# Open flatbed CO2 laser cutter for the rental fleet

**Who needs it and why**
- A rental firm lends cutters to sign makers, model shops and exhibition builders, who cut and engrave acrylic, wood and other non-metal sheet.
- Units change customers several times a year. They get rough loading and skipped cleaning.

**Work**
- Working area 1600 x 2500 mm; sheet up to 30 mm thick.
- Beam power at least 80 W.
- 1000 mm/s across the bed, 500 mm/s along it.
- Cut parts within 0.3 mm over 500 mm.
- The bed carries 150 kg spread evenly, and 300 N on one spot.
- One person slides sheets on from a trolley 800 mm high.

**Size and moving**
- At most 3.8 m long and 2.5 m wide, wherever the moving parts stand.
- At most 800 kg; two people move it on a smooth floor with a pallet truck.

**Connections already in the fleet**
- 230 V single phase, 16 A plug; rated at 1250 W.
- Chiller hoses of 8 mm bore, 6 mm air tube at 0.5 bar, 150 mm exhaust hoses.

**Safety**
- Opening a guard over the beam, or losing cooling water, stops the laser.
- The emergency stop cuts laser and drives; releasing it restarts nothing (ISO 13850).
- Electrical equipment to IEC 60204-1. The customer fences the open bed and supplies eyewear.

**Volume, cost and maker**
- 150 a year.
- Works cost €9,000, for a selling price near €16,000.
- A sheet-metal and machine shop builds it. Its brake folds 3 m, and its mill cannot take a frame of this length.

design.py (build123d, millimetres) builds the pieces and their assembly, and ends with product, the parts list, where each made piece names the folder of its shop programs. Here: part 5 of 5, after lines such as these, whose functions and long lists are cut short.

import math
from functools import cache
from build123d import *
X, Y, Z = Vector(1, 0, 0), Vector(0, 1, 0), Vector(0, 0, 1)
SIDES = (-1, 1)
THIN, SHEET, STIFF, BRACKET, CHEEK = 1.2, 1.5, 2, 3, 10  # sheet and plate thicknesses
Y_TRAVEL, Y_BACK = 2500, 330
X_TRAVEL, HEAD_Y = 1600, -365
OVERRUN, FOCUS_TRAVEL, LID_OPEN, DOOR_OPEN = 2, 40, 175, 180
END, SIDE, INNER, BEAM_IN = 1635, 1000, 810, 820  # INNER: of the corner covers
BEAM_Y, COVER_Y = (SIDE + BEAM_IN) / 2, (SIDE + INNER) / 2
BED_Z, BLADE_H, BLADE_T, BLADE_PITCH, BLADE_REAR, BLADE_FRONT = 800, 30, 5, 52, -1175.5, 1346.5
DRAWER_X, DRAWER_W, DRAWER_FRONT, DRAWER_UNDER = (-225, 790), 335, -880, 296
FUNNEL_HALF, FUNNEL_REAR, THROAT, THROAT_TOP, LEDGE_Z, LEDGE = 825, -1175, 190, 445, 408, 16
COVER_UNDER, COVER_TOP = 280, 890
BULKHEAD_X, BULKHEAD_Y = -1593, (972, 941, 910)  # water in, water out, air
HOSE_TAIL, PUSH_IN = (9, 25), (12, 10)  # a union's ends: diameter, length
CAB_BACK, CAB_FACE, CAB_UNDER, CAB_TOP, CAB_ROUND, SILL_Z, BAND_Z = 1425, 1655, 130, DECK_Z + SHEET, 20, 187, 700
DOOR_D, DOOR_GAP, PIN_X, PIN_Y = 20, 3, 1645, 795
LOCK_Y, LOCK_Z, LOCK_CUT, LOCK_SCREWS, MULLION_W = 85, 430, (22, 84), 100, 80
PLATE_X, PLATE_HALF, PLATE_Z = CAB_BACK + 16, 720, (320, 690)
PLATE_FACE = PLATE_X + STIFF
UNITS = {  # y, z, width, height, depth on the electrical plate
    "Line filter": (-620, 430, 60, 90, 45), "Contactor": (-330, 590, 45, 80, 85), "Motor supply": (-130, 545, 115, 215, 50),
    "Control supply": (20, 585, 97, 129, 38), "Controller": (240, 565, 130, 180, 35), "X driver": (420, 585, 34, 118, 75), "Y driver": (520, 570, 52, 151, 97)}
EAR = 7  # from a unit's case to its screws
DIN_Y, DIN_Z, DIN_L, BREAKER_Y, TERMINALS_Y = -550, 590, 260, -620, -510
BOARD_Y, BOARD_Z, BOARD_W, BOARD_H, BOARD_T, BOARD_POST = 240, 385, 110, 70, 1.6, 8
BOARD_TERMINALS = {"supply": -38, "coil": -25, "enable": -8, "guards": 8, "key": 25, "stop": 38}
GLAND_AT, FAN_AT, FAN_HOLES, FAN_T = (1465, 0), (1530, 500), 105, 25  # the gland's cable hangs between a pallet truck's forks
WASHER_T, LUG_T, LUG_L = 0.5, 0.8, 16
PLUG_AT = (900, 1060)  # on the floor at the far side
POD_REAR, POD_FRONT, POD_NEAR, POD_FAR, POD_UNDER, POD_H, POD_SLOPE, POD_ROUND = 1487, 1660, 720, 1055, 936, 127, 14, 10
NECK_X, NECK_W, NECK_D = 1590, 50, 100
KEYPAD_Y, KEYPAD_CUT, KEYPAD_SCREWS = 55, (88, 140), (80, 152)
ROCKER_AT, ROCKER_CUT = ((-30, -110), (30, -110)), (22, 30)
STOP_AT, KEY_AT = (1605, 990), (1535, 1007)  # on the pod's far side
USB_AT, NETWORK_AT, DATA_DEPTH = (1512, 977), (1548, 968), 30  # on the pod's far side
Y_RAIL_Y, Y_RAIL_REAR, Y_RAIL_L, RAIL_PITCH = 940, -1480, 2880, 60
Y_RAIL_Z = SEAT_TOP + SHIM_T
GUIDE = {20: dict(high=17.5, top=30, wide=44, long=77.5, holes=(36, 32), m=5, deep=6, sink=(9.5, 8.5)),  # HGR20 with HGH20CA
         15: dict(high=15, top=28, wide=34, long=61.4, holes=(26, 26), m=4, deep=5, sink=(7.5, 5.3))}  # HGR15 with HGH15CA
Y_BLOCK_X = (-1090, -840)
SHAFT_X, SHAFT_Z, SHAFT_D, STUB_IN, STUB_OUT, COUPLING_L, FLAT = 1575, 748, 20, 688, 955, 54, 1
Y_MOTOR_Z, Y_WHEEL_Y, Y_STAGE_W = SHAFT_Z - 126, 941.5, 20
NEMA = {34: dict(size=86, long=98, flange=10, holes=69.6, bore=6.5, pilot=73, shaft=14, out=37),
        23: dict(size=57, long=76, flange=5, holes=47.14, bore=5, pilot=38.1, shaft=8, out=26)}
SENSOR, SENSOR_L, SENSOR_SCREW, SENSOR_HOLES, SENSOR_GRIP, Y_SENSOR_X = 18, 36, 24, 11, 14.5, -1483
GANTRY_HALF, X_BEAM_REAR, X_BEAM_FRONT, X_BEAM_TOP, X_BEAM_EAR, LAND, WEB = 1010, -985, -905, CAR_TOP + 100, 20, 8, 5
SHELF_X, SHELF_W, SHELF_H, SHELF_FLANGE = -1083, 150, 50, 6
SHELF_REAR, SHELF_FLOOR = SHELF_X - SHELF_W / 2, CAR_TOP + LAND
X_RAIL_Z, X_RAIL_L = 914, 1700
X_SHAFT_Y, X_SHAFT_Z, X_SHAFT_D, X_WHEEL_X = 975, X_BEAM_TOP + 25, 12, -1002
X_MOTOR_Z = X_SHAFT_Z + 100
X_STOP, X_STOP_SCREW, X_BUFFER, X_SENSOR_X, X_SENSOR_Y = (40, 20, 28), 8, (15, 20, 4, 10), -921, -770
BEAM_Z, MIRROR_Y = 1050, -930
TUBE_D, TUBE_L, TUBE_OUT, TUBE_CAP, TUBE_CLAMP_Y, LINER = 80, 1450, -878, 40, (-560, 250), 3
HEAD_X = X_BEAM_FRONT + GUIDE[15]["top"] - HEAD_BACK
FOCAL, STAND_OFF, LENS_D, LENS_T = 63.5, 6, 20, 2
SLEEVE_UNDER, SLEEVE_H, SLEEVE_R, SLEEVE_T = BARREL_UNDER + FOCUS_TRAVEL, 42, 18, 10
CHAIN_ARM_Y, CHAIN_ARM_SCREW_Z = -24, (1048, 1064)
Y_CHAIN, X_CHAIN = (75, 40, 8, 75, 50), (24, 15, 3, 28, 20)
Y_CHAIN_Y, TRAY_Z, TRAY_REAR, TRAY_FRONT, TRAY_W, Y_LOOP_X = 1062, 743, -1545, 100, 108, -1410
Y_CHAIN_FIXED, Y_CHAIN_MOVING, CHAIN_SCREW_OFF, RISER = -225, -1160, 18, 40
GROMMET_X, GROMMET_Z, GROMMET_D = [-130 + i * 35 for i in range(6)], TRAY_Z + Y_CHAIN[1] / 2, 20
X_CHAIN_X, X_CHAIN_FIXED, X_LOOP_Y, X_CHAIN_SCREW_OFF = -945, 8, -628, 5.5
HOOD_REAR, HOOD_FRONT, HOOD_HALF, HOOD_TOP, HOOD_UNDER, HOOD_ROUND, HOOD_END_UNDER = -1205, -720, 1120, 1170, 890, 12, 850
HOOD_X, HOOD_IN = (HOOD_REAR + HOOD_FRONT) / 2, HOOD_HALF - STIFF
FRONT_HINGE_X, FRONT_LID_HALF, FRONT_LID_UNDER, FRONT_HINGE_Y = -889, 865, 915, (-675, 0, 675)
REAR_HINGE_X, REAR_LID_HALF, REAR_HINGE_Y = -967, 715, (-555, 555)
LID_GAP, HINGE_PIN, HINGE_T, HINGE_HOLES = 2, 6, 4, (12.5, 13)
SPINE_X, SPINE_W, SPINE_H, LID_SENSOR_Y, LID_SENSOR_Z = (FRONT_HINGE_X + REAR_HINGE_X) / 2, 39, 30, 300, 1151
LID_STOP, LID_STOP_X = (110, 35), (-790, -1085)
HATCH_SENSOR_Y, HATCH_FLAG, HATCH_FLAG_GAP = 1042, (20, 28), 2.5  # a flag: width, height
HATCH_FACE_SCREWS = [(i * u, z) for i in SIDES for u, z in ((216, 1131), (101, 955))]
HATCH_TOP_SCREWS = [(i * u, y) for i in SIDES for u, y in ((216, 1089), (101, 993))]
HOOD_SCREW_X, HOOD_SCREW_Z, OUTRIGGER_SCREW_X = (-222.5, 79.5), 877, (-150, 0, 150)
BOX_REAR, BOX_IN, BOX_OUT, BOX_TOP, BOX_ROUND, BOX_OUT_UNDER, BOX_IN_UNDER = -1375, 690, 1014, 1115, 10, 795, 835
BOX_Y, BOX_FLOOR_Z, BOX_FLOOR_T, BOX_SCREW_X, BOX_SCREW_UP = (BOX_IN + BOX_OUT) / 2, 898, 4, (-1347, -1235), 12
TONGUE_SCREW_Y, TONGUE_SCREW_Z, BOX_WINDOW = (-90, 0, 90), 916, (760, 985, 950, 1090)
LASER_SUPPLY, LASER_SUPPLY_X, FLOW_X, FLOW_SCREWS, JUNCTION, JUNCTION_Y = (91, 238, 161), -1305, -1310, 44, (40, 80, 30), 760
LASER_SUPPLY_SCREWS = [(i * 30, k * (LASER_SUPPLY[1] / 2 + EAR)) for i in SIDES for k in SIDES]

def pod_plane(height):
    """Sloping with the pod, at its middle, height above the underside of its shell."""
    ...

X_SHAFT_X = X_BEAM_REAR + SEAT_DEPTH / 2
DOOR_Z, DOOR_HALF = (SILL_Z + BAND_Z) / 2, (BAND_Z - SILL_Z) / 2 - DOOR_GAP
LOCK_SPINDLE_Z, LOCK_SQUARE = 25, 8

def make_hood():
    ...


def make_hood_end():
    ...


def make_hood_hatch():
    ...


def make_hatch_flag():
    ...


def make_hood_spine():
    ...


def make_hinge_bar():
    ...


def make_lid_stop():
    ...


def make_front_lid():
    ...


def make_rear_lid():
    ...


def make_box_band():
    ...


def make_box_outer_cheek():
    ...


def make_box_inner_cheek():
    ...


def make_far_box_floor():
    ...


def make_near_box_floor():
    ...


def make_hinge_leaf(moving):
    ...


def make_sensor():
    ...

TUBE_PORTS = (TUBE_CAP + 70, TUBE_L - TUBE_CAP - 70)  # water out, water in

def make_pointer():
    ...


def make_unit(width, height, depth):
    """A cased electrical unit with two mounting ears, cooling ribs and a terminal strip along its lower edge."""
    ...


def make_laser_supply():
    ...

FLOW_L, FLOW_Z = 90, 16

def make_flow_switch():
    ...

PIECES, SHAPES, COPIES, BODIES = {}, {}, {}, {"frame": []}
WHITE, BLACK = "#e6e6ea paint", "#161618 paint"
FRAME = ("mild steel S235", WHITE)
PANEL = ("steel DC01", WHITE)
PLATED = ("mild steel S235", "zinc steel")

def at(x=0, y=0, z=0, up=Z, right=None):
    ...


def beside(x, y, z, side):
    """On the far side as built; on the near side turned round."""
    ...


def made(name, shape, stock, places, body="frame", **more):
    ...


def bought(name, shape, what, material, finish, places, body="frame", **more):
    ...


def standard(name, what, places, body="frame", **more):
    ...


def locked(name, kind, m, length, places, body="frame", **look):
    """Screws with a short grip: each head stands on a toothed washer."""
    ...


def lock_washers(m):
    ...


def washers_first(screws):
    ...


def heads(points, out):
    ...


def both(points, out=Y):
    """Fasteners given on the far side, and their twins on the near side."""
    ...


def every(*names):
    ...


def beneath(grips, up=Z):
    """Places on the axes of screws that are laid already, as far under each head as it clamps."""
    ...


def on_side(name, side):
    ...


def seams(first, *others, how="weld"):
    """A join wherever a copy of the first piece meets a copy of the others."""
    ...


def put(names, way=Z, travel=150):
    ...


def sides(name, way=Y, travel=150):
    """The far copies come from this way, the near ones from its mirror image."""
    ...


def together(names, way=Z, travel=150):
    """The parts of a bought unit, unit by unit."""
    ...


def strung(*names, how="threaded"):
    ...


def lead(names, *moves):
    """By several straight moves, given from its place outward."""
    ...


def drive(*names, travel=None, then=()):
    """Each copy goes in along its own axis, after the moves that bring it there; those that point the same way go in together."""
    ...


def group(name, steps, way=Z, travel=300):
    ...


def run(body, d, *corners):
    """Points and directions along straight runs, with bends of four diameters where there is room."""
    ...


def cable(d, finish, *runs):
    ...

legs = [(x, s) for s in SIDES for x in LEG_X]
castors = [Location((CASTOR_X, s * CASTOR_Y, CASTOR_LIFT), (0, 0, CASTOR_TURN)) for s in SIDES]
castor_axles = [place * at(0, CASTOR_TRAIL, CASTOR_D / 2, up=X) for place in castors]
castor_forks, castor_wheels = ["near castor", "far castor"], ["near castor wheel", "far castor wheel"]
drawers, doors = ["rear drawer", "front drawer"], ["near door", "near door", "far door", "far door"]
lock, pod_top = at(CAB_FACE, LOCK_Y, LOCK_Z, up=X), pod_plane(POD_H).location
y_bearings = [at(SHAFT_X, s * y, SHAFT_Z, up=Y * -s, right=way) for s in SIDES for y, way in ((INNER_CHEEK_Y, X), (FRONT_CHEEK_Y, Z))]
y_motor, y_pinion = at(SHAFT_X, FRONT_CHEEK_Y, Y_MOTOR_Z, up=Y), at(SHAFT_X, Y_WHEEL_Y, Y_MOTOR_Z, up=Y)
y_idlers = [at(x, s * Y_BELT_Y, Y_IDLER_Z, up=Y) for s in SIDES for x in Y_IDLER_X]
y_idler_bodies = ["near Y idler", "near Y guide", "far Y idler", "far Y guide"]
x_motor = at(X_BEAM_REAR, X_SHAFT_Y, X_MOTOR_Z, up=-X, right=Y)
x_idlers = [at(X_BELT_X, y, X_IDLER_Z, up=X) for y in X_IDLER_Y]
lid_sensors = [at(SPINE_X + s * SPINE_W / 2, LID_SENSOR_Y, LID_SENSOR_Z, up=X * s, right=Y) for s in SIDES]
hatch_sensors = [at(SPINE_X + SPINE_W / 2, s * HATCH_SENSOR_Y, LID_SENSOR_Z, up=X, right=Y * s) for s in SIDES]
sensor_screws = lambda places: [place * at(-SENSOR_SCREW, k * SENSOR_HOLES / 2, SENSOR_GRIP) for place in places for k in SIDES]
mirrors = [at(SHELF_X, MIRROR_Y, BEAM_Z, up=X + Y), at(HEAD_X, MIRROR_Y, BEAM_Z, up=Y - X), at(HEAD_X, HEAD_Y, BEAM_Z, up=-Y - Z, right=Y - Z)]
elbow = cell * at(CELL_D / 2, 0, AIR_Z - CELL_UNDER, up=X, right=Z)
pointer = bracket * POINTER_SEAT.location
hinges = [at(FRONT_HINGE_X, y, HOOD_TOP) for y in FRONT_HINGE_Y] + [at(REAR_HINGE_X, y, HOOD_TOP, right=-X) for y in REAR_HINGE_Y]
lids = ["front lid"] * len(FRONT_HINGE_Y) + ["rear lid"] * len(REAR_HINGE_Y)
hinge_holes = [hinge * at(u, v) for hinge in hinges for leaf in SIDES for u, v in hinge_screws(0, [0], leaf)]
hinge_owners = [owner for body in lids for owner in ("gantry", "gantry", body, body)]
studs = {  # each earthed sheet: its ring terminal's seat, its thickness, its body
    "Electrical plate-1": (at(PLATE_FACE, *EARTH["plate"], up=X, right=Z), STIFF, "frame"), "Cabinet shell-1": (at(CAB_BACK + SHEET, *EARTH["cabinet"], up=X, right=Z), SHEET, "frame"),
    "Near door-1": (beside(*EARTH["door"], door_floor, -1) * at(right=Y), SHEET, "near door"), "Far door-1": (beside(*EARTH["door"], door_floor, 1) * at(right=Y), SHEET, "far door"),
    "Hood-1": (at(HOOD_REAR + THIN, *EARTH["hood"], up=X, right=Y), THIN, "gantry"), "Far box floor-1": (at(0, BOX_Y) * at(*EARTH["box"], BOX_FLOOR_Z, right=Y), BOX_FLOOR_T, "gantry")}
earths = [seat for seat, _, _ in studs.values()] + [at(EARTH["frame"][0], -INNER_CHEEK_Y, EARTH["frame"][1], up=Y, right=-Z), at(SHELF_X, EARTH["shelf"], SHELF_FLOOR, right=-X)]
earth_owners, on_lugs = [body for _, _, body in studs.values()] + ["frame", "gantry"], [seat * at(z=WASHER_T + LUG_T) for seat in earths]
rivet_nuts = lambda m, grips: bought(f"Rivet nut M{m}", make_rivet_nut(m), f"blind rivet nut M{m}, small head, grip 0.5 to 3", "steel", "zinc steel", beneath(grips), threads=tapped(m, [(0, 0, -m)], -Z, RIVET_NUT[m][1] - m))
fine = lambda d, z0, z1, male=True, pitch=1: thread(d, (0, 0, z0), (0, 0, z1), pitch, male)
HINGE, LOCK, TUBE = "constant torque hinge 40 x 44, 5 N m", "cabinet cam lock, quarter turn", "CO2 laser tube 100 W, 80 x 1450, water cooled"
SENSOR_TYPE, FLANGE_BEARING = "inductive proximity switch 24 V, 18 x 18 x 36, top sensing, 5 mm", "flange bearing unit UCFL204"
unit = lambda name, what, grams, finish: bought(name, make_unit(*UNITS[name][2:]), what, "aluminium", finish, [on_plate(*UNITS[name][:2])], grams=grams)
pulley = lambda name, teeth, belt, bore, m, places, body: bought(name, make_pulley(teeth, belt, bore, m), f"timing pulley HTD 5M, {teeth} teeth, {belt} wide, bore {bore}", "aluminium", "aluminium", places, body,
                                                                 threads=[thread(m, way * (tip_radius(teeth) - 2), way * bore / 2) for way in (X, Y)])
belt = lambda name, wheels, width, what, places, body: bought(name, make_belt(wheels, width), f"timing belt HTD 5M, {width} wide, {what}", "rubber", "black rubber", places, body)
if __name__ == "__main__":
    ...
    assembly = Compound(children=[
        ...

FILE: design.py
        *bought("Red pointer", make_pointer(), "red cross laser module 5 V 5 mW, M12 x 1", "brass", "#b02020 anodised", [pointer], "barrel", grams=20, threads=[fine(12, 0, -12)]),  # Red pointer
        *standard("Pointer nut", "ISO4035 M12x1", [pointer * at(up=-Z)], "barrel"),  # Pointer nut

        *made("Hood", make_hood(), PANEL, [at(HOOD_X)], "gantry"),  # Hood
        *made("Hood end", make_hood_end(), PANEL, [at(HOOD_X, s * (HOOD_HALF - STIFF / 2)) for s in SIDES], "gantry"),  # Hood end
        *made("Hood spine", make_hood_spine(), PANEL, [at(SPINE_X)], "gantry"),  # Hood spine
        *made("Lid stop", make_lid_stop(), PANEL, [at(x, s * (half + 4), HOOD_TOP - THIN) for x, half in zip(LID_STOP_X, (FRONT_LID_HALF, REAR_LID_HALF)) for s in SIDES], "gantry"),  # Lid stop
        *standard("Hood screw", "ISO7380 M5x10", both([(HOOD_X + x, HOOD_HALF, HOOD_SCREW_Z) for x in HOOD_SCREW_X]), "gantry", finish="blackened steel"),  # Hood screw
        *standard("Hood nut", "CLINCH M5", beneath({"Hood screw": STIFF + BRACKET}, -Z), "gantry"),  # Hood nut
        *made("Hood hatch", make_hood_hatch(), PANEL, [beside(HOOD_X, 0, 0, s) for s in SIDES], "gantry"),  # Hood hatch
        *made("Hatch flag", make_hatch_flag(), PANEL, [at(SPINE_X + SPINE_W / 2 + SENSOR + HATCH_FLAG_GAP, s * (HATCH_SENSOR_Y - 8), HOOD_TOP) for s in SIDES], "gantry"),  # Hatch flag
        *standard("Hatch screw", "TAPPING 4.2x9.5", both([(HOOD_X + u, HOOD_HALF + THIN, z) for u, z in HATCH_FACE_SCREWS]) + both([(HOOD_X + u, y, HOOD_TOP + THIN) for u, y in HATCH_TOP_SCREWS], Z), "gantry"),  # Hatch screw
        *made("Front lid", make_front_lid(), PANEL, [at(FRONT_HINGE_X)], "front lid"),  # Front lid
        *made("Rear lid", make_rear_lid(), PANEL, [at(REAR_HINGE_X, right=-X)], "rear lid"),  # Rear lid
        *bought("Hinge fixed leaf", make_hinge_leaf(False), HINGE, "zinc", BLACK, hinges, "gantry"),  # Hinge fixed leaf
        *bought("Hinge moving leaf", make_hinge_leaf(True), HINGE, "zinc", BLACK, hinges, lids),  # Hinge moving leaf
        *standard("Hinge screw", "ISO7380 M4x10", [place * at(z=HINGE_T) for place in hinge_holes], hinge_owners, finish="blackened steel"),  # Hinge screw
        *made("Hinge bar", make_hinge_bar(), PLATED, [hinge * at(leaf * HINGE_HOLES[0], 0, -THIN) for hinge in hinges for leaf in SIDES], hinge_owners[::2]),  # Hinge bar
        *bought("Lid switch", make_sensor(), SENSOR_TYPE, "PBT", "orange plastic", lid_sensors, "gantry"),  # Lid switch
        *standard("Lid switch screw", "ISO4762 M3x18", sensor_screws(lid_sensors), "gantry"),  # Lid switch screw
        *bought("Hatch switch", make_sensor(), SENSOR_TYPE, "PBT", "orange plastic", hatch_sensors, "gantry"),  # Hatch switch
        *standard("Hatch switch screw", "ISO4762 M3x18", sensor_screws(hatch_sensors), "gantry"),  # Hatch switch screw
        *made("Near box floor", make_near_box_floor(), FRAME, [at(0, -BOX_Y)], "gantry"),  # Near box floor
        *made("Far box floor", make_far_box_floor(), FRAME, [at(0, BOX_Y)], "gantry"),  # Far box floor
        *locked("Box floor screw", "ISO4762", 5, 12, both([(SHELF_REAR - BOX_FLOOR_T, BOX_Y + y, TONGUE_SCREW_Z) for y in TONGUE_SCREW_Y], -X), "gantry"),  # Box floor screw
        *made("Box band", make_box_band(), PANEL, [at(0, s * BOX_Y) for s in SIDES], "gantry"),  # Box band
        *made("Box outer cheek", make_box_outer_cheek(), PANEL, [at(0, s * (BOX_OUT - THIN / 2)) for s in SIDES], "gantry"),  # Box outer cheek
        *made("Box inner cheek", make_box_inner_cheek(), PANEL, [at(0, s * (BOX_IN + THIN / 2)) for s in SIDES], "gantry"),  # Box inner cheek
        *locked("Box screw", "ISO7380", 4, 6, both([(x, BOX_OUT, BOX_OUT_UNDER + BOX_SCREW_UP) for x in BOX_SCREW_X]) + both([(x, BOX_IN, BOX_IN_UNDER + BOX_SCREW_UP) for x in BOX_SCREW_X], -Y), "gantry",
                finish="blackened steel"),  # Box screw
        *bought("Laser supply", make_laser_supply(), "CO2 laser power supply 230 V 650 W, 28 kV to strike, 19 kV 28 mA running", "aluminium", "black paint", [at(LASER_SUPPLY_X, BOX_Y, BOX_FLOOR_Z)], "gantry", grams=2700),  # Laser supply
        *bought("Flow switch", make_flow_switch(), "water flow switch 24 V, with 8 mm hose tails", "POM", "white plastic", [at(FLOW_X, -BOX_Y, BOX_FLOOR_Z)], "gantry"),  # Flow switch
        *bought("Junction box", make_unit(*JUNCTION), "junction box 24 V, 12 ways", "PA6", "grey plastic", [at(SHELF_X + 45, JUNCTION_Y, SHELF_FLOOR)], "gantry", grams=90),  # Junction box
        *locked("Gantry unit screw", "ISO7380", 4, 8, heads([(LASER_SUPPLY_X + u, BOX_Y + v, BOX_FLOOR_Z + STIFF) for u, v in LASER_SUPPLY_SCREWS] + [(FLOW_X + k * FLOW_SCREWS / 2, -BOX_Y, BOX_FLOOR_Z + STIFF) for k in SIDES]
                                                             + [(SHELF_X + 45, JUNCTION_Y + k * (JUNCTION[1] / 2 + EAR), SHELF_FLOOR + STIFF) for k in SIDES], Z), "gantry"),  # Gantry unit screw

        *lock_washers(4),  # Lock washer M4
        *lock_washers(5),  # Lock washer M5
        *rivet_nuts(4, {"Apron screw": 2 * SHEET + STIFF, "Rear panel top screw": THIN, "Skirt screw": SHEET}),  # Rivet nut M4
        *rivet_nuts(5, {"Comb screw": BRACKET, "Rear panel screw": THIN, "Rear cover screw": SHEET, "Cabinet screw": SHEET, "Tray screw": STIFF}),  # Rivet nut M5
    ])

    cheeks, funnel = ("Idler cheek", "Drive cheek"), ("Rear funnel slope", "Funnel ridge", "Front funnel slope")
    front_cover = ("Near front cover band", "Far front cover band", "Front cover back", "Front cover step")
    pairs = lambda first, second, how: [[a, b, how] for a, b in zip(every(first), every(second))]
    onto = lambda names, other, how: [[copy, other, how] for copy in every(*names)]
    joins = [
        *[join for beam in ("Near side beam", "Far side beam") for join in seams(beam, "Leg", "Rear member", "Front member", "Bed bearer", "Blade rest", "Rail seat", "Y stop", "Deck ledge", "Drive guard", *cheeks)],
        *seams("Bed bearer", "Bearer plug", how="press"), *seams("Rivet nut M4", "Leg", "Rear member", "Front member", how="crimp"),
        *seams("Rivet nut M5", "Bed bearer", "Lower cross member", "Rear member", "Front member", "Far side beam", how="crimp"),
        *seams("Leg", "Lower rail", "Lower cross member", "Foot plate", "Foot gusset"), *seams("Foot plate", "Foot gusset"), *seams("Lower rail", "Lower cross member-2", "Castor boss"), *seams("Front member", "Bearing cheek", "Drive guard"),
        *seams("Corner brace", "Lower rail", "Lower cross member"), *seams("Lift block", "Lower cross member-3"), *seams("Near funnel wall", "Near side beam", *funnel), *seams("Far funnel wall", "Far side beam", "Duct spigot", *funnel),
        *seams("Drawer pan", "Drawer front", "Drawer back", "Drawer lid"), *seams("Drawer front", "Drawer handle", "Drawer lid"), *seams("Blue panel", "Blue panel cap", "Blue panel stay"),
        *seams("Rear cover cheek", "Near rear cover band", "Far rear cover band", "Rear cover back", "Rear cover step"),
        *seams("Front cover inner cheek", *front_cover), *seams("Front cover outer cheek", *front_cover), *seams("Service cheek", *front_cover),
        *seams("Far rear cover band", "Bulkhead nut"), *seams("Pod neck", "Far front cover band", "Pod floor"), *seams("Pod shell", "Pod near cheek", "Pod far cheek"),
        *seams("Cabinet shell", "Cabinet side", "Mullion"), *seams("Near door", "Door tongue", "Door pin-1", "Door pin-2"), *seams("Far door", "Door pin-3", "Door pin-4"),
        *seams("Hood", "Hood end", "Hood spine", "Lid stop"), *seams("Hood spine", "Hood end"), *seams("Hood hatch", "Hatch flag"), *seams("Box band", "Box outer cheek", "Box inner cheek"),
        *[[blade, comb, "rests"] for blade in every("Blade") for comb in every("Blade rest", "Blade comb")], *[["Rear deck-1", ledge, "rests"] for ledge in every("Deck ledge")],
        *onto(["Recessed pull"], "Rear deck-1", "snap"), *onto(["Rocker switch"], "Pod shell-1", "snap"), *onto(["Breaker", "Terminal row"], "DIN rail-1", "clamp"),
        *onto(["Plate standoff"], "Cabinet shell-1", "press"), *onto(["Board standoff", "Unit nut"], "Electrical plate-1", "press"), *[[stud, sheet, "press"] for stud, sheet in zip(every("Earth stud"), studs)],
        *onto(["Tray nut"], "Chain tray-1", "press"), *seams("Outrigger", "Hood nut", "Riser nut", how="press"), *onto(["Anode boot"], "Tube end cap-2", "press"),
        *onto(["Bearing inner ring"], "Countershaft-1", "press"),
        *onto(["Tube liner"], "Laser tube-1", "clamp"), *pairs("Tube liner", "Tube strap", "clamp"),
        *[[f"{bellows}-{n}", f"{end}-{2 * n - k}", "glue"] for n in (1, 2) for k, bellows in enumerate(("Front bellows", "Rear bellows")) for end in ("Bellows frame", "Bellows plate")],
    ]  # set screws, and the screws on gantry and head that have no lock nut or washer, go in with medium threadlocker, which is not listed

    hinge = lambda name, on, point, axis, **more: {"name": name, "type": "hinge", "on": on, "moves": name, "at": list(point), "axis": list(axis), **more}
    slide = lambda name, on, moves, point, axis, span, **more: {"name": name, "type": "slide", "on": on, "moves": moves, "at": list(point), "axis": list(axis), "range": span, **more}
    y_range, x_range = [-Y_BACK - OVERRUN, Y_TRAVEL - Y_BACK + OVERRUN], [s * (X_TRAVEL / 2 + OVERRUN) - HEAD_Y for s in SIDES]
    joints = [
        slide("Y", "frame", "gantry", (sum(Y_BLOCK_X) / 2, 0, Y_RAIL_Z + GUIDE[20]["high"] / 2), X, y_range),
        slide("X", "gantry", "head", (X_BEAM_FRONT + GUIDE[15]["high"] / 2, HEAD_Y, X_RAIL_Z), Y, x_range),
        slide("focus", "head", "barrel", (HEAD_X, HEAD_Y, SLEEVE_UNDER), Z, [0, FOCUS_TRAVEL], holds_by=["Focus screw-1", "Lens barrel-1"]),
        hinge("Y shaft", "frame", (SHAFT_X, 0, SHAFT_Z), Y), hinge("Y rotor", "frame", y_motor.position, Y),
        *[hinge(name, "frame", place.position, Y) for name, place in zip(y_idler_bodies, y_idlers)],
        hinge("X shaft", "gantry", (X_SHAFT_X, X_SHAFT_Y, X_SHAFT_Z), X), hinge("X rotor", "gantry", x_motor.position, X),
        *[hinge(name, "gantry", place.position, X) for name, place in zip(("X idler", "X guide"), x_idlers)],
        hinge("front lid", "gantry", (FRONT_HINGE_X, 0, HOOD_TOP + HINGE_PIN), -Y, range=[0, LID_OPEN], holds_by=["Hinge fixed leaf-2", "Hinge moving leaf-2"]),
        hinge("rear lid", "gantry", (REAR_HINGE_X, 0, HOOD_TOP + HINGE_PIN), Y, range=[0, LID_OPEN], holds_by=["Hinge fixed leaf-4", "Hinge moving leaf-4"]),
        hinge("near door", "frame", (PIN_X, -PIN_Y, DOOR_Z), -Z, range=[0, DOOR_OPEN], holds_by="hand", after={"lock": 90, "far door": 90}),
        hinge("far door", "frame", (PIN_X, PIN_Y, DOOR_Z), Z, range=[0, DOOR_OPEN], holds_by="hand", after={"lock": 90}),
        hinge("lock", "far door", (CAB_FACE, LOCK_Y, LOCK_Z + LOCK_SPINDLE_Z), X, range=[0, 90], holds_by=["Lock body-1", "Lock spindle-1"]),
        *[hinge(name, "frame", place.position, Z) for name, place in zip(castor_forks, castors)],
        *[hinge(name, fork, place.position, Plane(place).z_dir, holds_by=[f"Castor fork-{n}", f"Castor wheel-{n}"]) for n, (name, fork, place) in enumerate(zip(castor_wheels, castor_forks, castor_axles), 1)],
        *[slide(name, "frame", name, (x, 0, LEDGE_Z), -Y, [0, FUNNEL_HALF - DRAWER_FRONT], comes_out=True) for name, x in zip(drawers, DRAWER_X)],
    ]
    stops = [*[{"joint": "Y", "at": end, "between": [anchor, f"Y buffer-{2 * k + n}"]} for k, anchor in enumerate(every("Y belt anchor")) for n, end in enumerate(y_range, 1)],
             *[{"joint": "X", "at": end, "between": ["Head plate-1", f"X buffer-{n}"]} for n, end in enumerate(x_range, 1)],
             {"joint": "focus", "at": 0, "between": ["Lens barrel-1", "Barrel sleeve-1"]}, {"joint": "focus", "at": FOCUS_TRAVEL, "between": ["Pointer bracket-1", "Barrel sleeve-1"]},
             {"joint": "front lid", "at": 0, "between": ["Front lid-1", "Lid stop-1"]}, {"joint": "rear lid", "at": 0, "between": ["Rear lid-1", "Lid stop-3"]},
             {"joint": "near door", "at": 0, "between": ["Near door-1", "Mullion-1"]}, {"joint": "far door", "at": 0, "between": ["Far door-1", "Mullion-1"]},
             *[{"joint": name, "at": 0, "between": [pan, "Far funnel wall-1"]} for name, pan in zip(drawers, every("Drawer pan"))]]
    belted = lambda follows, by, between, band: {"follows": follows, "drive": by, "between": between, "belt": band}
    couples = [  # 3 to 1 from each motor, then 120 mm a turn: 40 mm a turn. The motors drive, and both Y belts pull; each train is listed from its slide back to its motor
        belted("far Y guide", "Y", ["Y idler-4", "Y belt clamp-2"], "Y belt-2"), belted("Y shaft", "far Y guide", ["Y drive pulley-2", "Y idler-4"], "Y belt-2"),
        belted("far Y idler", "Y shaft", ["Y idler-3", "Y drive pulley-2"], "Y belt-2"), belted("near Y guide", "Y shaft", ["Y idler-2", "Y drive pulley-1"], "Y belt-1"),
        belted("near Y idler", "Y shaft", ["Y idler-1", "Y drive pulley-1"], "Y belt-1"), belted("Y rotor", "Y shaft", ["Y motor pulley-1", "Y reducer pulley-1"], "Y reducer belt-1"),
        belted("X guide", "X", ["X idler-2", "X belt clamp-1"], "X belt-1"), belted("X shaft", "X guide", ["X drive pulley-1", "X idler-2"], "X belt-1"),
        belted("X idler", "X shaft", ["X idler-1", "X drive pulley-1"], "X belt-1"), belted("X rotor", "X shaft", ["X motor pulley-1", "X reducer pulley-1"], "X reducer belt-1"),
    ]

    def mirror_mount(n):
        ahead = Plane(mirrors[n - 1]).z_dir
        own = lambda name, count=1: every(name)[count * (n - 1):count * n]
        return [*put(own("Mirror frame")), *put(own("Mirror holder"), ahead, 30), *put(own("Mirror"), -ahead, 40), *put(own("Mirror retainer"), -ahead, 40),
                *[step for screw, nut in zip(own("Mirror adjuster", 3), own("Adjuster nut", 3)) for step in group(screw, [*put(screw), *put(nut, ahead, 25)], -ahead, 30)],
                *put(own("Mirror spring", 2), -ahead, 20), *put(own("Spring screw", 2), -ahead, 40)]

    def corner_cover(s, band, names):
        inner, outer = names[:2]
        return [*put(band), *(put("Bulkhead nut", Z, 50) if band == "Far rear cover band" else []), *put([inner], Y * -s), *[step for name in names[2:] for step in put(on_side(name, s), Y * s, 220)], *put([outer], Y * s)]

    def earthed(n):
        """The nth earth point: stud or screw, toothed washer, ring terminal."""
        stud = [*put(f"Earth stud-{n}", -Plane(earths[n - 1]).z_dir, 20)] if n <= len(studs) else []
        return [*stud, *drive(f"Earth washer-{n}", f"Earth terminal-{n}", f"Earth nut-{n}" if stud else f"Earth screw-{n - len(studs)}", travel=20)]

    order = [
        *put("Near side beam"), *put(["Rear member", "Front member", "Blade rest"], Y), *put("Far side beam", Y), *put("Bed bearer", -Z), *put("Rail seat"), *put("Y stop"), *put("Deck ledge"),
        *put("Drive guard", X), *put("Idler cheek", -X), *put("Drive cheek", X), *put("Bearing cheek", X),
        *group("funnel", [*put("Far funnel wall"), *put(list(funnel), -Y), *put("Near funnel wall", -Y), *put("Duct spigot", Y)], -Z, 250),
        *put("Leg", -Z, 40), *put(every("Lower cross member")[::2], -Z, 240), *sides("Lower rail"), *put("Lower cross member-2", -Z, 240),
        *put("Castor boss", -Z, 130), *put("Lift block", -Z, 130), *put("Corner brace", -Z, 130), *sides("Foot plate"), *sides("Foot gusset"),
        *drive("Rivet nut M4", "Rivet nut M5", "Bearer plug"), *earthed(7),
        *[step for n in range(1, len(legs) + 1) for step in group(f"foot {n}", [*put(f"Levelling foot-{n}"), *put(f"Foot nut-{n}")], -Z, 140)],
        *[step for n in (1, 2) for step in group(f"castor {n}", [*put([f"Castor {part}-{n}" for part in ("stem", "fork", "wheel")]), *put(f"Castor nut-{n}")], -Z, 140)],
        *put("Blade comb"), *drive("Comb screw"), *put("Blade"), *put("Rear deck"), *put("Recessed pull"),

        *put(["Y motor", "Y motor shaft"], -Y, 60), *drive("Y motor screw"), *drive("Y motor nut", travel=110),
        *group("cabinet", [
            *put("Cabinet shell"), *sides("Cabinet side"), *put("Mullion", Z, 600), *put("Plate standoff", -X, 30), *earthed(2), *put("Window grommet", -Y, 20), *put("Door catch", X, 30), *drive("Catch screw"),
            *put("Mains gland", -Z, 40), *drive("Gland nut", then=[Z * 100, Y * 100, X * 250]), *put("Cabinet fan", Z, 700), *drive("Fan screw"), *drive("Fan nut", then=[Z * 100, X * 250])], X, 260),

        *drive("Cabinet screw", then=[Y * 100, X * 250]),
        {"group": "electrics", "steps": [*put("Electrical plate"), *put(["Board standoff", "Unit nut"], -X, 30), *earthed(1), *put([*UNITS, "DIN rail", "Interlock board"], X), *drive("Unit screw", "Board screw"),
                                         *put("Terminal row", -Y, 250), *put("Breaker", -Y, 100)]}, *lead(["@electrics"], X * 35, Z * 520),
        *drive("Plate screw", then=[X * 250]),
        *[step for n, place in enumerate(y_bearings, 1) for step in lead([f"Shaft bearing-{n}", f"Shaft bearing insert-{n}"], Plane(place).z_dir * 10, Z * 150)],
        *[step for n in range(1, 2 * len(y_bearings) + 1) for step in drive(f"Shaft bearing bolt-{n}", travel=50, then=[Z * 150])],
        *group("cross shaft", [*put("Cross shaft"), *sides("Coupling", Y, 60)], Z, 100),
        *put("Y drive pulley", Z, 100), *sides("Stub shaft", Y, 280), *put(["Y reducer pulley", "Y motor pulley"], Y, 60),
        *drive("Insert set screw", "Coupling set screw", travel=20), *drive("Y pulley set screw", "Y motor set screw", travel=50), *strung("Y reducer belt"),  # both reducer belts are endless, and slip over their pulleys with the motor slackened
        *put("Y idler spacer", Z, 40), *sides("Y tensioner", Y, 30), *together(["Y idler", "Y idler sleeve"], Z, 60), *drive("Y guide bolt", "Y idler bolt"), *drive("Y idler nut", "Y jack screw"), *strung("Y belt"),
        *put("Rail shim"), *put("Y rail"), *drive("Y rail screw"), *put(["Y block-2", "Y block-4"], -X, 720), *put(["Y block-1", "Y block-3"], -X, 450), *drive("Y buffer", travel=25, then=[Z * 60]), *put("Switch shim"), *put("Home switch-1"), *drive("Home switch screw-1", "Home switch screw-2"),
        *group("tray", [*put("Chain tray"), *drive("Tray nut")], Y, 150), *drive("Tray screw"), *put("Grommet", Y, 20),

        *put(["Near carriage", "Far carriage"]), *drive("Y block screw"), *sides("Y belt anchor", -Y, 120), *drive("Y anchor screw"), *sides("Y belt clamp", -Y, 100), *drive("Y clamp screw"),
        *put("Bellows plate", Z, 100), *drive("Bellows plate screw"), *group("near outrigger", [*put("Outrigger-1"), *drive(*on_side("Hood nut", -1))], -Y, 150),
        *group("far outrigger", [*put("Outrigger-2"), *drive(*on_side("Hood nut", 1), "Riser nut")], Y, 150), *drive("Outrigger screw"),
        *put("Chain riser"), *lead(["Y chain"], Z * 35, Y * 150), *drive("Y chain screw", travel=12), *drive("Riser screw"),
        *put(["Gantry beam", "Tube shelf"]), *drive("Gantry screw"), *put("X rail", X, 40), *drive("X rail screw"), *put("X block", -Y, 560),
        *put("X stop", X, 60), *drive("X stop screw"), *drive("X buffer", travel=15, then=[X * 60]), *earthed(8), *put("Home switch-2", Z, 40), *drive("Home switch screw-3", "Home switch screw-4"),
        *group("countershaft", [*put("Bearing pedestal"),
                                *group("shaft", [*put("Countershaft"), *[step for n, s in enumerate(SIDES, 1) for step in put([f"Bearing outer ring-{n}", f"Bearing inner ring-{n}"], X * s, 70)]], -X, 120)], Z, 80),
        *drive("Pedestal screw"), *put("X motor plate", -X, 50), *drive("X motor plate screw"), *put(["X motor", "X motor shaft"], X, 50), *drive("X motor screw", "X motor nut"),
        *put(["X reducer pulley", "X motor pulley"], -X, 40), *put("X drive pulley", X, 40), *drive("X pulley set screw", travel=50), *strung("X reducer belt"),
        *put("X tensioner", X, 60), *put("X idler spacer", X, 60), *drive("X tensioner screw", "X jack screw"), *together(["X idler", "X idler sleeve"], X, 40), *drive("X idler bolt", "X idler nut"), *strung("X belt"),
        *group("head plate", [*put("Head plate"), *put(["Chain arm", "Home flag"], -X, 30), *drive("Chain arm screw", "Flag screw"), *group("third mirror", mirror_mount(3), X, 80), *drive("Head mirror screw", "Head mirror lock screw")], Z, 200),
        *drive("X block screw"), *put("X belt anchor", Y, 80), *drive("Anchor screw"), *put("X belt clamp", Y, 80), *drive("X clamp screw", travel=18, then=[Y * 100, X * 60]), *lead(["X chain"], X * -60, Z * 150), *drive("X chain screw", travel=9),
        *group("lens", [*put("Barrel sleeve"), *put("Lens barrel", Z, 110), *drive("Focus screw"), *put("Pointer bracket", -Z, 30),
                        *group("lens cell", [*put("Lens cell"), *put("Lens", Z, 30), *put("Lens seal", Z, 30), *put("Lens ring", Z, 30), *put("Nozzle", -Z, 30), *drive("Air elbow")], -Z, 30),
                        *drive("Red pointer", travel=16), *drive("Pointer nut", travel=13)], X, 100), *drive("Sleeve screw"),
        *put("Post socket"), *drive("Socket screw"), *put(["Tube post", "Mirror post"]), *drive("Socket set screw"), *put("Tube saddle"),
        *group("first mirror", mirror_mount(1), Z, 40), *group("second mirror", mirror_mount(2), Z, 40),
        *group("tube", [*put(["Laser tube", "Tube end cap"]), *strung("Tube liner", how="wound"), *put("Anode boot", Y, 60)], Z, 120), *put("Tube strap"), *drive("Strap screw"),

        {"group": "near door", "steps": [*put("Near door"), *put("Door tongue", Y, 30), *drive("Door pin-1", "Door pin-2"), *earthed(3)]}, *lead(["@near door"], Z * 12, X * 100),
        *group("far door", [*put("Far door"), *drive("Door pin-3", "Door pin-4"), *earthed(4), *put(["Lock body", "Lock spindle"], X, 60), *drive("Lock screw"), *put("Lock cam", -X, 20), *drive("Cam screw")], Z, 620),
        *group("near front cover", corner_cover(-1, "Near front cover band", ("Front cover inner cheek-1", "Front cover outer cheek-1", "Front cover back", "Front cover step")), X, 220),
        *group("far front cover", [*corner_cover(1, "Far front cover band", ("Front cover inner cheek-2", "Service cheek-1", "Front cover back", "Front cover step")), *put("Pod neck"), *put("Pod floor")], X, 220),
        *put("Service hatch", Y, 30), *drive("Service screw"), *drive("Front cover screw", travel=153, then=[Z * 520]), *lead(["Cabinet top"], Z * 12, X * 320), *put("Apron"), *put("Loading ball"), *drive("Apron screw"),
        *group("pod", [*put("Pod shell"), *put("Pod near cheek", -Y), *put("Pod far cheek", Y), *drive("Keypad", "Rocker switch", "Keypad screw", "Stop button", "Key switch", "USB socket", "Network socket"), *drive("Switch nut", travel=50, then=[X * 15, Z * -120])], pod_plane(0).z_dir, 40),
        *drive("Pod screw"),
        *group("near rear cover", corner_cover(-1, "Near rear cover band", ("Rear cover cheek-1", "Rear cover cheek-2", "Rear cover back", "Rear cover step")), -X, 120),
        *group("far rear cover", [*corner_cover(1, "Far rear cover band", ("Rear cover cheek-3", "Rear cover cheek-4", "Rear cover back", "Rear cover step")), *put(["Water union", "Air union"], -Z, 50)], -X, 120),
        *drive("Rear cover screw"), *put("Rear panel", -X, 80), *drive("Rear panel screw", "Rear panel top screw"),
        # Each bellows comes bonded to its frame and plate, and is pushed together to reach their screws
        *put(every("Bellows frame")[::2], X, 10), *put(every("Bellows frame")[1::2], -X, 10), *drive("Bellows frame screw"),
        *put("Rear bellows"), *[step for s in SIDES for step in lead(on_side("Front bellows", s), Z * 35, Y * -280 * s, Z * 200)],
        *put("Near box floor", -X, 60), *group("far box floor", [*put("Far box floor"), *earthed(6)], -X, 60), *drive("Box floor screw"), *put(["Laser supply", "Flow switch", "Junction box"]), *drive("Gantry unit screw"),
        *group("hood", [*put("Hood"), *put(["Hood spine", "Lid stop"], -Z, 300), *sides("Hood end"), *earthed(5), *drive("Lid switch", "Lid switch screw", "Hatch switch", "Hatch switch screw"), *put(["Front lid", "Rear lid"]),
                        *together(["Hinge fixed leaf", "Hinge moving leaf"], Z, 30), *put("Hinge bar", -Z, 10), *drive("Hinge screw")], Z, 340),
        *drive("Hood screw"), *[step for n, s in enumerate(SIDES, 1) for step in group(f"hatch {n}", [*put(f"Hood hatch-{n}"), *put(f"Hatch flag-{n}", -Z, 30)], Y * s + Z, 30)], *drive("Hatch screw"),
        *[step for n, s in enumerate(SIDES, 1) for step in group(f"box {n}", [*put(f"Box band-{n}"), *put(f"Box outer cheek-{n}", Y * s), *put(f"Box inner cheek-{n}", Y * -s)], Z, 340)], *drive("Box screw"),
        *put("Near skirt", -Y), *put("Far skirt", Y), *drive("Skirt screw"),
        *[step for n, s in enumerate(SIDES, 1) for step in group(f"blue panel {n}", [*put(f"Blue panel-{n}"), *put(on_side("Blue panel cap", s) + on_side("Blue panel stay", s), Y * -s, 40)], Y * s, 150)],
        *[step for s in SIDES for k, drop in enumerate((160, 315)) for batch in washers_first(on_side("Blue panel screw", s)[k::2]) for step in lead(batch, Y * -40 * s, Z * -drop, Y * 200 * s)],
        *[step for n, name in enumerate(drawers, 1) for step in group(name, [*put(f"Drawer pan-{n}"), *put(f"Drawer front-{n}", -Y), *put(f"Drawer back-{n}", Y), *put(f"Drawer lid-{n}"), *put(f"Drawer handle-{n}", -Y)], -Y, 1850)],
        *put("Mains plug", Y, 400),
    ]

    # Electrics
    # 230 V 16 A: plug, gland, breaker C10, line filter, terminal row; from there the 24 V supply and, through the contactor, the 48 V supply and the laser supply.
    # Earth, 2.5 mm2: from the terminal row to plate, cabinet, frame and both doors; by the third core of its cable to the laser supply, and from there to its floor, the hood and the tube shelf.
    # 48 V 10 A: motor supply to the Y driver (7.2 A peak; 4 x 1.5 mm2 to the Y motor) and the X driver (4.2 A peak; 4 x 1 mm2 through the Y chain to the X motor). Steppers: no brakes, no encoders.
    # 24 V 3 A: control supply to the controller, the interlock board, the fan and, through the signal cable and junction box, both home switches, both lid switches, both hatch switches and the flow switch.
    # 5 V: controller to the keypad, the drivers' step and direction inputs and, through its rocker switch and the X chain, the red pointer.
    # Stop circuit: stop button and key switch in series hold the contactor's coil through the interlock board, so either cuts both drives and the laser.
    # The contactor's auxiliary contact (a twisted pair, 24 V) opens the controller's stop input and ends the job: once the stop is released, nothing moves or fires until it is started again at the keypad.
    # Data: a USB lead and a network lead join the controller's ports to the two sockets on the pod.
    # Laser: lid switches, hatch switches, flow switch and the laser rocker close the board's relay, which enables the supply; 28 kV to strike, then 19 kV 28 mA by the red lead to the tube's anode, back by the black one.
    # Several cores are drawn as one cable; those of the guards and the rockers are looped through spare terminals at the controller; ties and hose clips are left out
    def under(name, off=0):
        y, z, _, height, depth = UNITS[name]
        return Vector(PLATE_FACE + depth - 6, y + off, z - height / 2 + 2)

    def wire(d, finish, a, b, level):
        return cable(d, finish, run("frame", d, a, (a.X, a.Y, level), (b.X, b.Y, level), b))

    def to_window(start, level, x, y):
        """From a terminal down to its level, and through the cabinet's side into the far front cover."""
        low = min(level, start.Z - 32)
        return [start, (start.X, start.Y, low), *[(1500, start.Y + 80, low)] * (low < level), (x, 700, level), (x, y, level)]

    def y_chain(lane):
        y, radius = Y_CHAIN_Y + lane, Y_CHAIN[3]
        return [["frame", [Y_LOOP_X, y, GROMMET_Z], [-1, 0, 0]], ["gantry", [Y_LOOP_X - radius, y, GROMMET_Z + radius], [0, 0, 1]], ["gantry", [Y_LOOP_X, y, GROMMET_Z + 2 * radius], [1, 0, 0]]]

    def to_gantry(d, n, lane, before, *after):
        """Along the far side beam, out by the nth grommet and through the Y chain."""
        y = Y_CHAIN_Y + lane
        return (run("frame", d, *before, (GROMMET_X[n], before[-1][1], GROMMET_Z), (GROMMET_X[n], y, GROMMET_Z), (Y_CHAIN_FIXED - 40, y, GROMMET_Z)) + y_chain(lane)
                + run("gantry", d, (Y_CHAIN_MOVING, y, GROMMET_Z + 2 * Y_CHAIN[3]), *after))

    def to_head(d, lane, turn_y, *after):
        """Through the X chain, and over the belt to the front of the head."""
        x, low, radius = X_CHAIN_X + lane, X_BEAM_TOP + X_CHAIN[1] / 2, X_CHAIN[3]
        high = low + 2 * radius
        return ([["gantry", [x, X_LOOP_Y, low], [0, -1, 0]], ["head", [x, X_LOOP_Y - radius, low + radius], [0, 0, 1]], ["head", [x, X_LOOP_Y, high], [0, 1, 0]]]
                + run("head", d, (x, HEAD_Y + CHAIN_ARM_Y, high), (x, turn_y, high), (after[0].X, turn_y, high), (after[0].X, turn_y, high - 50), after[0])[:-1] + run("barrel", d, *after)[1:])

    def to_pod(d, start, n, *end, tier=0):
        """Up the far front cover, past the Y drive and through the pod's neck."""
        x, y, neck = NECK_X - 5 - 6 * tier, 961 + 7 * (n + tier), COVER_Y - 30 + 15 * n
        return run("frame", d, *to_window(start, 436 - 10 * n - 5 * tier, x, y), (x, y, 810), (x, neck, 866), (x, neck, 950), *end)

    row = lambda off: Vector(PLATE_FACE + 20, TERMINALS_Y + off, DIN_Z - 30)
    board = lambda name: Vector(PLATE_X + BOARD_POST + 6, BOARD_Y + BOARD_TERMINALS[name], BOARD_Z - BOARD_H / 2 + 4)
    box = lambda off: Vector(SHELF_X + 45 + off, JUNCTION_Y - JUNCTION[1] / 2, SHELF_FLOOR + 12)
    in_pod = lambda u, v, depth: [(pod_top * at(u, v, -depth - 28)).position, (pod_top * at(u, v, -depth)).position]
    riser = lambda start, level, y: [*to_window(start, level, 1518, y), (1518, y, GROMMET_Z)]
    inlet = lambda n, end: [(BULKHEAD_X, BULKHEAD_Y[n], COVER_UNDER + 14 + end[1]), (BULKHEAD_X, BULKHEAD_Y[n], GROMMET_Z)]
    lug = lambda n, ahead=0: (earths[n - 1] * at(LUG_L + ahead, 0, WASHER_T + 2.4)).position
    over_row = lambda off, z: [row(off) + Z * 60, (row(off).X, row(off).Y, z)]
    supply_x, chain_z, port_z, flow_z = LASER_SUPPLY_X + LASER_SUPPLY[0] / 2, GROMMET_Z + 2 * Y_CHAIN[3], BEAM_Z + TUBE_D / 2 + 18, BOX_FLOOR_Z + FLOW_Z
    out_y, in_y, beam_lane = TUBE_OUT + TUBE_PORTS[0], TUBE_OUT + TUBE_PORTS[1], X_BEAM_TOP + X_CHAIN[1] / 2
    hatch_x, box_end, box_z = SPINE_X + (SPINE_W + SENSOR) / 2, JUNCTION_Y + JUNCTION[1] / 2, SHELF_FLOOR + 18
    MAINS, POWER, SIGNAL, HOSE, GREEN = "black rubber", "orange plastic", "grey plastic", "white silicone", "green plastic"
    CORES = {-1.2: "red plastic", 1.2: "black plastic"}
    cables = [
        cable(9, MAINS, run("frame", 9, (PLUG_AT[0] + 125, PLUG_AT[1], 28), (1080, PLUG_AT[1], 28), (1160, PLUG_AT[1], 5), (1240, PLUG_AT[1], 5), (1240, GLAND_AT[1], 5), (*GLAND_AT, 5), (*GLAND_AT, 215),
                            (1510, -100, 215), (1510, BREAKER_Y, 215), (1510, BREAKER_Y, 470), (1485, BREAKER_Y, 515), (1485, BREAKER_Y, DIN_Z - 41))),
        cable(6, MAINS, run("frame", 6, (1475, BREAKER_Y, DIN_Z + 41), (1475, BREAKER_Y, 660), (1475, -680, 660), (1475, -680, 355), (under("Line filter").X, BREAKER_Y - 18, 355), under("Line filter", -18))),
        wire(6, MAINS, under("Line filter", 18), row(-35), 355), wire(6, MAINS, row(35), under("Contactor", -14), 520), wire(6, MAINS, under("Contactor", -4), under("Motor supply", -45), 410),
        wire(6, MAINS, row(15), under("Control supply", -38), 380),
        cable(4, GREEN, run("frame", 4, row(-5), row(-5) - Z * 60, lug(1, 25), lug(1))), cable(4, GREEN, run("frame", 4, row(-15), row(-15) - Z * 235, lug(2, 18), lug(2))),
        cable(4, GREEN, run("frame", 4, *over_row(-25, 700), lug(7, 34), lug(7))),
        *[cable(4, GREEN, run("frame", 4, *over_row(10 * s - 5, 685), (1610, lug(n, 14).Y, 685), (1610, lug(n, 14).Y, 600)), run(earth_owners[n - 1], 4, lug(n, 14) + Z * 45, lug(n, 14), lug(n))) for n, s in enumerate(SIDES, 3)],
        cable(4, GREEN, run("gantry", 4, (supply_x, lug(5, 44).Y, lug(5).Z), lug(5, 44), lug(5))),
        *[cable(4, GREEN, run("gantry", 4, (supply_x, lug(n, ahead).Y, z), (lug(n, ahead).X, lug(n, ahead).Y, z), lug(n, ahead), lug(n))) for n, ahead, z in ((6, 32, 940), (8, 16, 962))],
        wire(6, POWER, under("Motor supply", 25), under("X driver", -10), 312), wire(6, POWER, under("Motor supply", 42), under("Y driver", -18), 324),
        wire(5, POWER, under("Control supply", 35), under("Controller", -55), 450), wire(5, POWER, under("Control supply", 20), board("supply"), 332), wire(4, POWER, under("Contactor", 15), board("coil"), 300),
        wire(3, SIGNAL, under("Contactor", 19), under("Controller", -47), 425),
        *[cable(4, SIGNAL, run("frame", 4, board(name), board(name) - Z * 30, board(name) + Vector(45, 0, -30), board(name) + Vector(45, 0, 70), under("Controller", off) - Z * 25, under("Controller", off)))
          for name, off in (("enable", -2), ("guards", 4))],
        wire(5, SIGNAL, under("Controller", 55), under("X driver", 0), 455), wire(5, SIGNAL, under("Controller", 45), under("Y driver", -4), 445),
        *[cable(2, core, run("frame", 2, under("Control supply", k), under("Control supply", k) - Z * 240, (1450, FAN_AT[1] + k, 200), (1450, FAN_AT[1] + k, CAB_UNDER + 14), (FAN_AT[0] - 60, FAN_AT[1] + k, CAB_UNDER + 14)))
          for k, core in CORES.items()],
        cable(8, POWER, run("frame", 8, *to_window(under("Y driver", 15), 456, 1555, 860), (1555, 860, Y_MOTOR_Z - NEMA[34]["size"] / 2))),
        cable(4, SIGNAL, run("frame", 4, *to_window(under("Controller", 30), 436, 1535, 987), (1535, 987, 735), (-1565, 987, 735), (-1565, 987, 795), (-1565, Y_RAIL_Y, 795), (-1565, Y_RAIL_Y, Y_RAIL_Z + SENSOR / 2),
                             (Y_SENSOR_X - SENSOR_L, Y_RAIL_Y, Y_RAIL_Z + SENSOR / 2))),
        cable(5, SIGNAL, to_pod(5, under("Controller", -10), 0, (1600, 830, 990), *in_pod(*ROCKER_AT[1], 24))), cable(5, SIGNAL, to_pod(5, under("Controller", -25), 1, (1535, 840, 990), *in_pod(*ROCKER_AT[0], 24))),
        cable(6, SIGNAL, to_pod(6, under("Controller", -40), 2, *in_pod(0, KEYPAD_Y, 22))),
        *[cable(5, POWER, to_pod(5, board(name), n, (x, 972, z), (x, POD_FAR - 45, z))) for name, n, (x, z) in (("key", 3, KEY_AT), ("stop", 4, STOP_AT))],
        *[cable(4.5, SIGNAL, to_pod(4.5, under("Controller", off), n, (x, 972, z), (x, POD_FAR - DATA_DEPTH, z), tier=1)) for off, n, (x, z) in ((-17.5, 0, USB_AT), (-32, 1, NETWORK_AT))],
        cable(8, MAINS, to_gantry(8, 5, 25, riser(under("Contactor", 6), 390, 968), (-1095, Y_CHAIN_Y + 25, chain_z), (-1095, Y_CHAIN_Y + 25, 1040), (-1170, 940, 1040), (supply_x, 940, 1040))),
        cable(7, POWER, to_gantry(7, 4, 17, riser(under("X driver", 10), 402, 958), (-1060, Y_CHAIN_Y + 17, chain_z), (-930, Y_CHAIN_Y + 17, X_MOTOR_Z), (-930, X_SHAFT_Y + NEMA[23]["size"] / 2, X_MOTOR_Z))),
        cable(8, SIGNAL, to_gantry(8, 3, 9, riser(under("Controller", 12), 430, 947), (box(0).X, Y_CHAIN_Y + 9, chain_z), (box(0).X, JUNCTION_Y + JUNCTION[1] / 2, SHELF_FLOOR + 18))),
        cable(5, SIGNAL, run("gantry", 5, box(-14), box(-14) - Y * 40, (-1120, 690, 975), (-1120, 880, 975), (supply_x, 880, 975))),
        cable(6, "red silicone", run("gantry", 6, (supply_x, 795, BEAM_Z - 5), (-1150, 795, BEAM_Z), (-1150, TUBE_OUT + TUBE_L - 32, BEAM_Z), (SHELF_X - 18, TUBE_OUT + TUBE_L - 32, BEAM_Z))),
        cable(4, MAINS, run("gantry", 4, (supply_x, 778, 1010), (-1165, 778, 1010), (-1165, TUBE_OUT + 32, 1010), (-1135, TUBE_OUT + 32, BEAM_Z), (SHELF_X - 18, TUBE_OUT + 32, BEAM_Z))),
        cable(4, SIGNAL, run("gantry", 4, box(16), (-1021, 600, 897), (-1021, -910, 897), (-1021, -910, X_BEAM_TOP + SENSOR / 2), (X_SENSOR_X, -910, X_BEAM_TOP + SENSOR / 2), (X_SENSOR_X, X_SENSOR_Y - SENSOR_L, X_BEAM_TOP + SENSOR / 2))),
        *[cable(4, SIGNAL, run("gantry", 4, box(4 * s), box(4 * s) - Y * 50, (-1000 + 4 * s, 600, 1125), (-1000 + 4 * s, 200 - 10 * s, 1125), (SPINE_X + s * (SPINE_W + SENSOR) / 2, 200 - 10 * s, 1125),
                               (SPINE_X + s * (SPINE_W + SENSOR) / 2, 230, LID_SENSOR_Z), (SPINE_X + s * (SPINE_W + SENSOR) / 2, LID_SENSOR_Y - SENSOR_L, LID_SENSOR_Z))) for s in SIDES],
        cable(4, SIGNAL, run("gantry", 4, (box(13).X, box_end, box_z), (box(13).X, 825, box_z), (box(13).X, 825, 1120), (hatch_x, 890, 1120), (hatch_x, 920, LID_SENSOR_Z), (hatch_x, HATCH_SENSOR_Y - SENSOR_L, LID_SENSOR_Z))),
        cable(4, SIGNAL, run("gantry", 4, (box(-13).X, box_end, box_z), (box(-13).X, 825, box_z), (box(-13).X, 825, 1120), (SPINE_X, 740, 1120), (SPINE_X, 700, LID_SENSOR_Z), (SPINE_X, -900, LID_SENSOR_Z),
                              (SPINE_X, -930, 1125), (hatch_x, -960, 1125), (hatch_x, -985, LID_SENSOR_Z), (hatch_x, SENSOR_L - HATCH_SENSOR_Y, LID_SENSOR_Z))),
        cable(4, SIGNAL, run("gantry", 4, box(-9), box(-9) - Y * 70, (-1125, 560, 890), (-1125, -700, 890), (-1125, -BOX_Y, 965), (FLOW_X, -BOX_Y, 965), (FLOW_X, -BOX_Y, BOX_FLOOR_Z + 36))),
        *[cable(2, core, run("gantry", 2, box(10 + k), box(10 + k) - Y * 30, (k - 1000, 660, 992), (X_CHAIN_X - 5 + k, 600, beam_lane), (X_CHAIN_X - 5 + k, X_CHAIN_FIXED - 20, beam_lane)),
                to_head(2, k - 5, HEAD_Y + 67 - k, *[(pointer * at(-k, 0, z)).position for z in (70, 28)])) for k, core in CORES.items()],
        cable(6, "blue plastic", to_gantry(6, 2, 1, inlet(2, PUSH_IN), (-1050, Y_CHAIN_Y + 1, chain_z), (-1050, Y_CHAIN_Y + 1, 965), (-1050, 880, 965), (-1000, 820, 995), (X_CHAIN_X + 4, 760, beam_lane), (X_CHAIN_X + 4, X_CHAIN_FIXED - 20, beam_lane)),
              to_head(6, 4, HEAD_Y + 57, *[(elbow * at(x, 0, 14)).position for x in (90, 20)])),
        cable(12, HOSE, to_gantry(12, 0, -22, [*inlet(0, HOSE_TAIL), (-600, BULKHEAD_Y[0], GROMMET_Z), (-400, 955, GROMMET_Z)], (SHELF_X, Y_CHAIN_Y - 22, chain_z), (SHELF_X, Y_CHAIN_Y - 22, 1154), (SHELF_X, in_y, 1154), (SHELF_X, in_y, port_z))),
        cable(12, HOSE, run("gantry", 12, (SHELF_X, out_y, port_z), (SHELF_X, out_y, 1152), (-1170, out_y - 8, 1152), (-1170, out_y - 8, 1040), (FLOW_X, out_y + 5, 1040), (FLOW_X, out_y + 5, flow_z), (FLOW_X, FLOW_L / 2 - BOX_Y, flow_z))),
        cable(12, HOSE, to_gantry(12, 1, -9, inlet(1, HOSE_TAIL), (-1065, Y_CHAIN_Y - 9, chain_z), (-1065, Y_CHAIN_Y - 9, 1000), (-1065, 900, 1000), (-1140, 740, 893), (-1140, -740, 893), (-1140, -840, 1000), (-1172, -945, 1000),
                                  (FLOW_X, -945, 1000), (FLOW_X, -945, flow_z), (FLOW_X, -FLOW_L / 2 - BOX_Y, flow_z))),
    ]

    product = {
        "name": "Flatbed CO2 laser cutting machine, 1600 x 2500",
        "yearly": 150,
        "pieces": PIECES,
        "bodies": BODIES,
        "joins": joins,
        "joints": joints,
        "stops": stops,
        "couples": couples,
        # The bellows are cloth; the two cable chains are linked plastic, which rolls on its own radius
        "slings": [*[[copy, "frame", "gantry"] for copy in every("Rear bellows", "Front bellows", "Y chain")], ["X chain-1", "gantry", "head"]],
        "drives": [{"joint": "Y", "by": ["Y motor-1", "Y motor shaft-1"], "rated": 400, "peak": 900, "speed": 500, "brake": False},
                   {"joint": "X", "by": ["X motor-1", "X motor shaft-1"], "rated": 70, "peak": 250, "speed": 1000, "brake": False}],
        "tools": [{"on": "Nozzle-1", "at": [HEAD_X, HEAD_Y, BED_Z + STAND_OFF], "payload_kg": 0}],
        "cables": cables,
        "order": order,
        "show": [{"move": {"Y": 500, "X": -300}, "seconds": 1}, {"light": True, "move": {"X": 1000}, "seconds": 1.3}, {"move": {"Y": 1600}, "seconds": 2.2}, {"move": {"X": -300}, "seconds": 1.3},
                 {"move": {"Y": 1100, "X": 350}, "seconds": 1}],
        "carries": [{"on": every("Blade"), "newtons": 1500}],
        "spec": {"size": [2 * END, 2 * HOOD_HALF, HOOD_TOP + 10], "grams": 650000, "volts": 230, "watts": 1250,  # the mass is an estimate
                 "flows": [{"of": "air", "bar": 0.5, "in": list((elbow * at(10, 0, 14)).position), "out": [HEAD_X, HEAD_Y, BED_Z + STAND_OFF + 2], "bore": 2}]},
    }
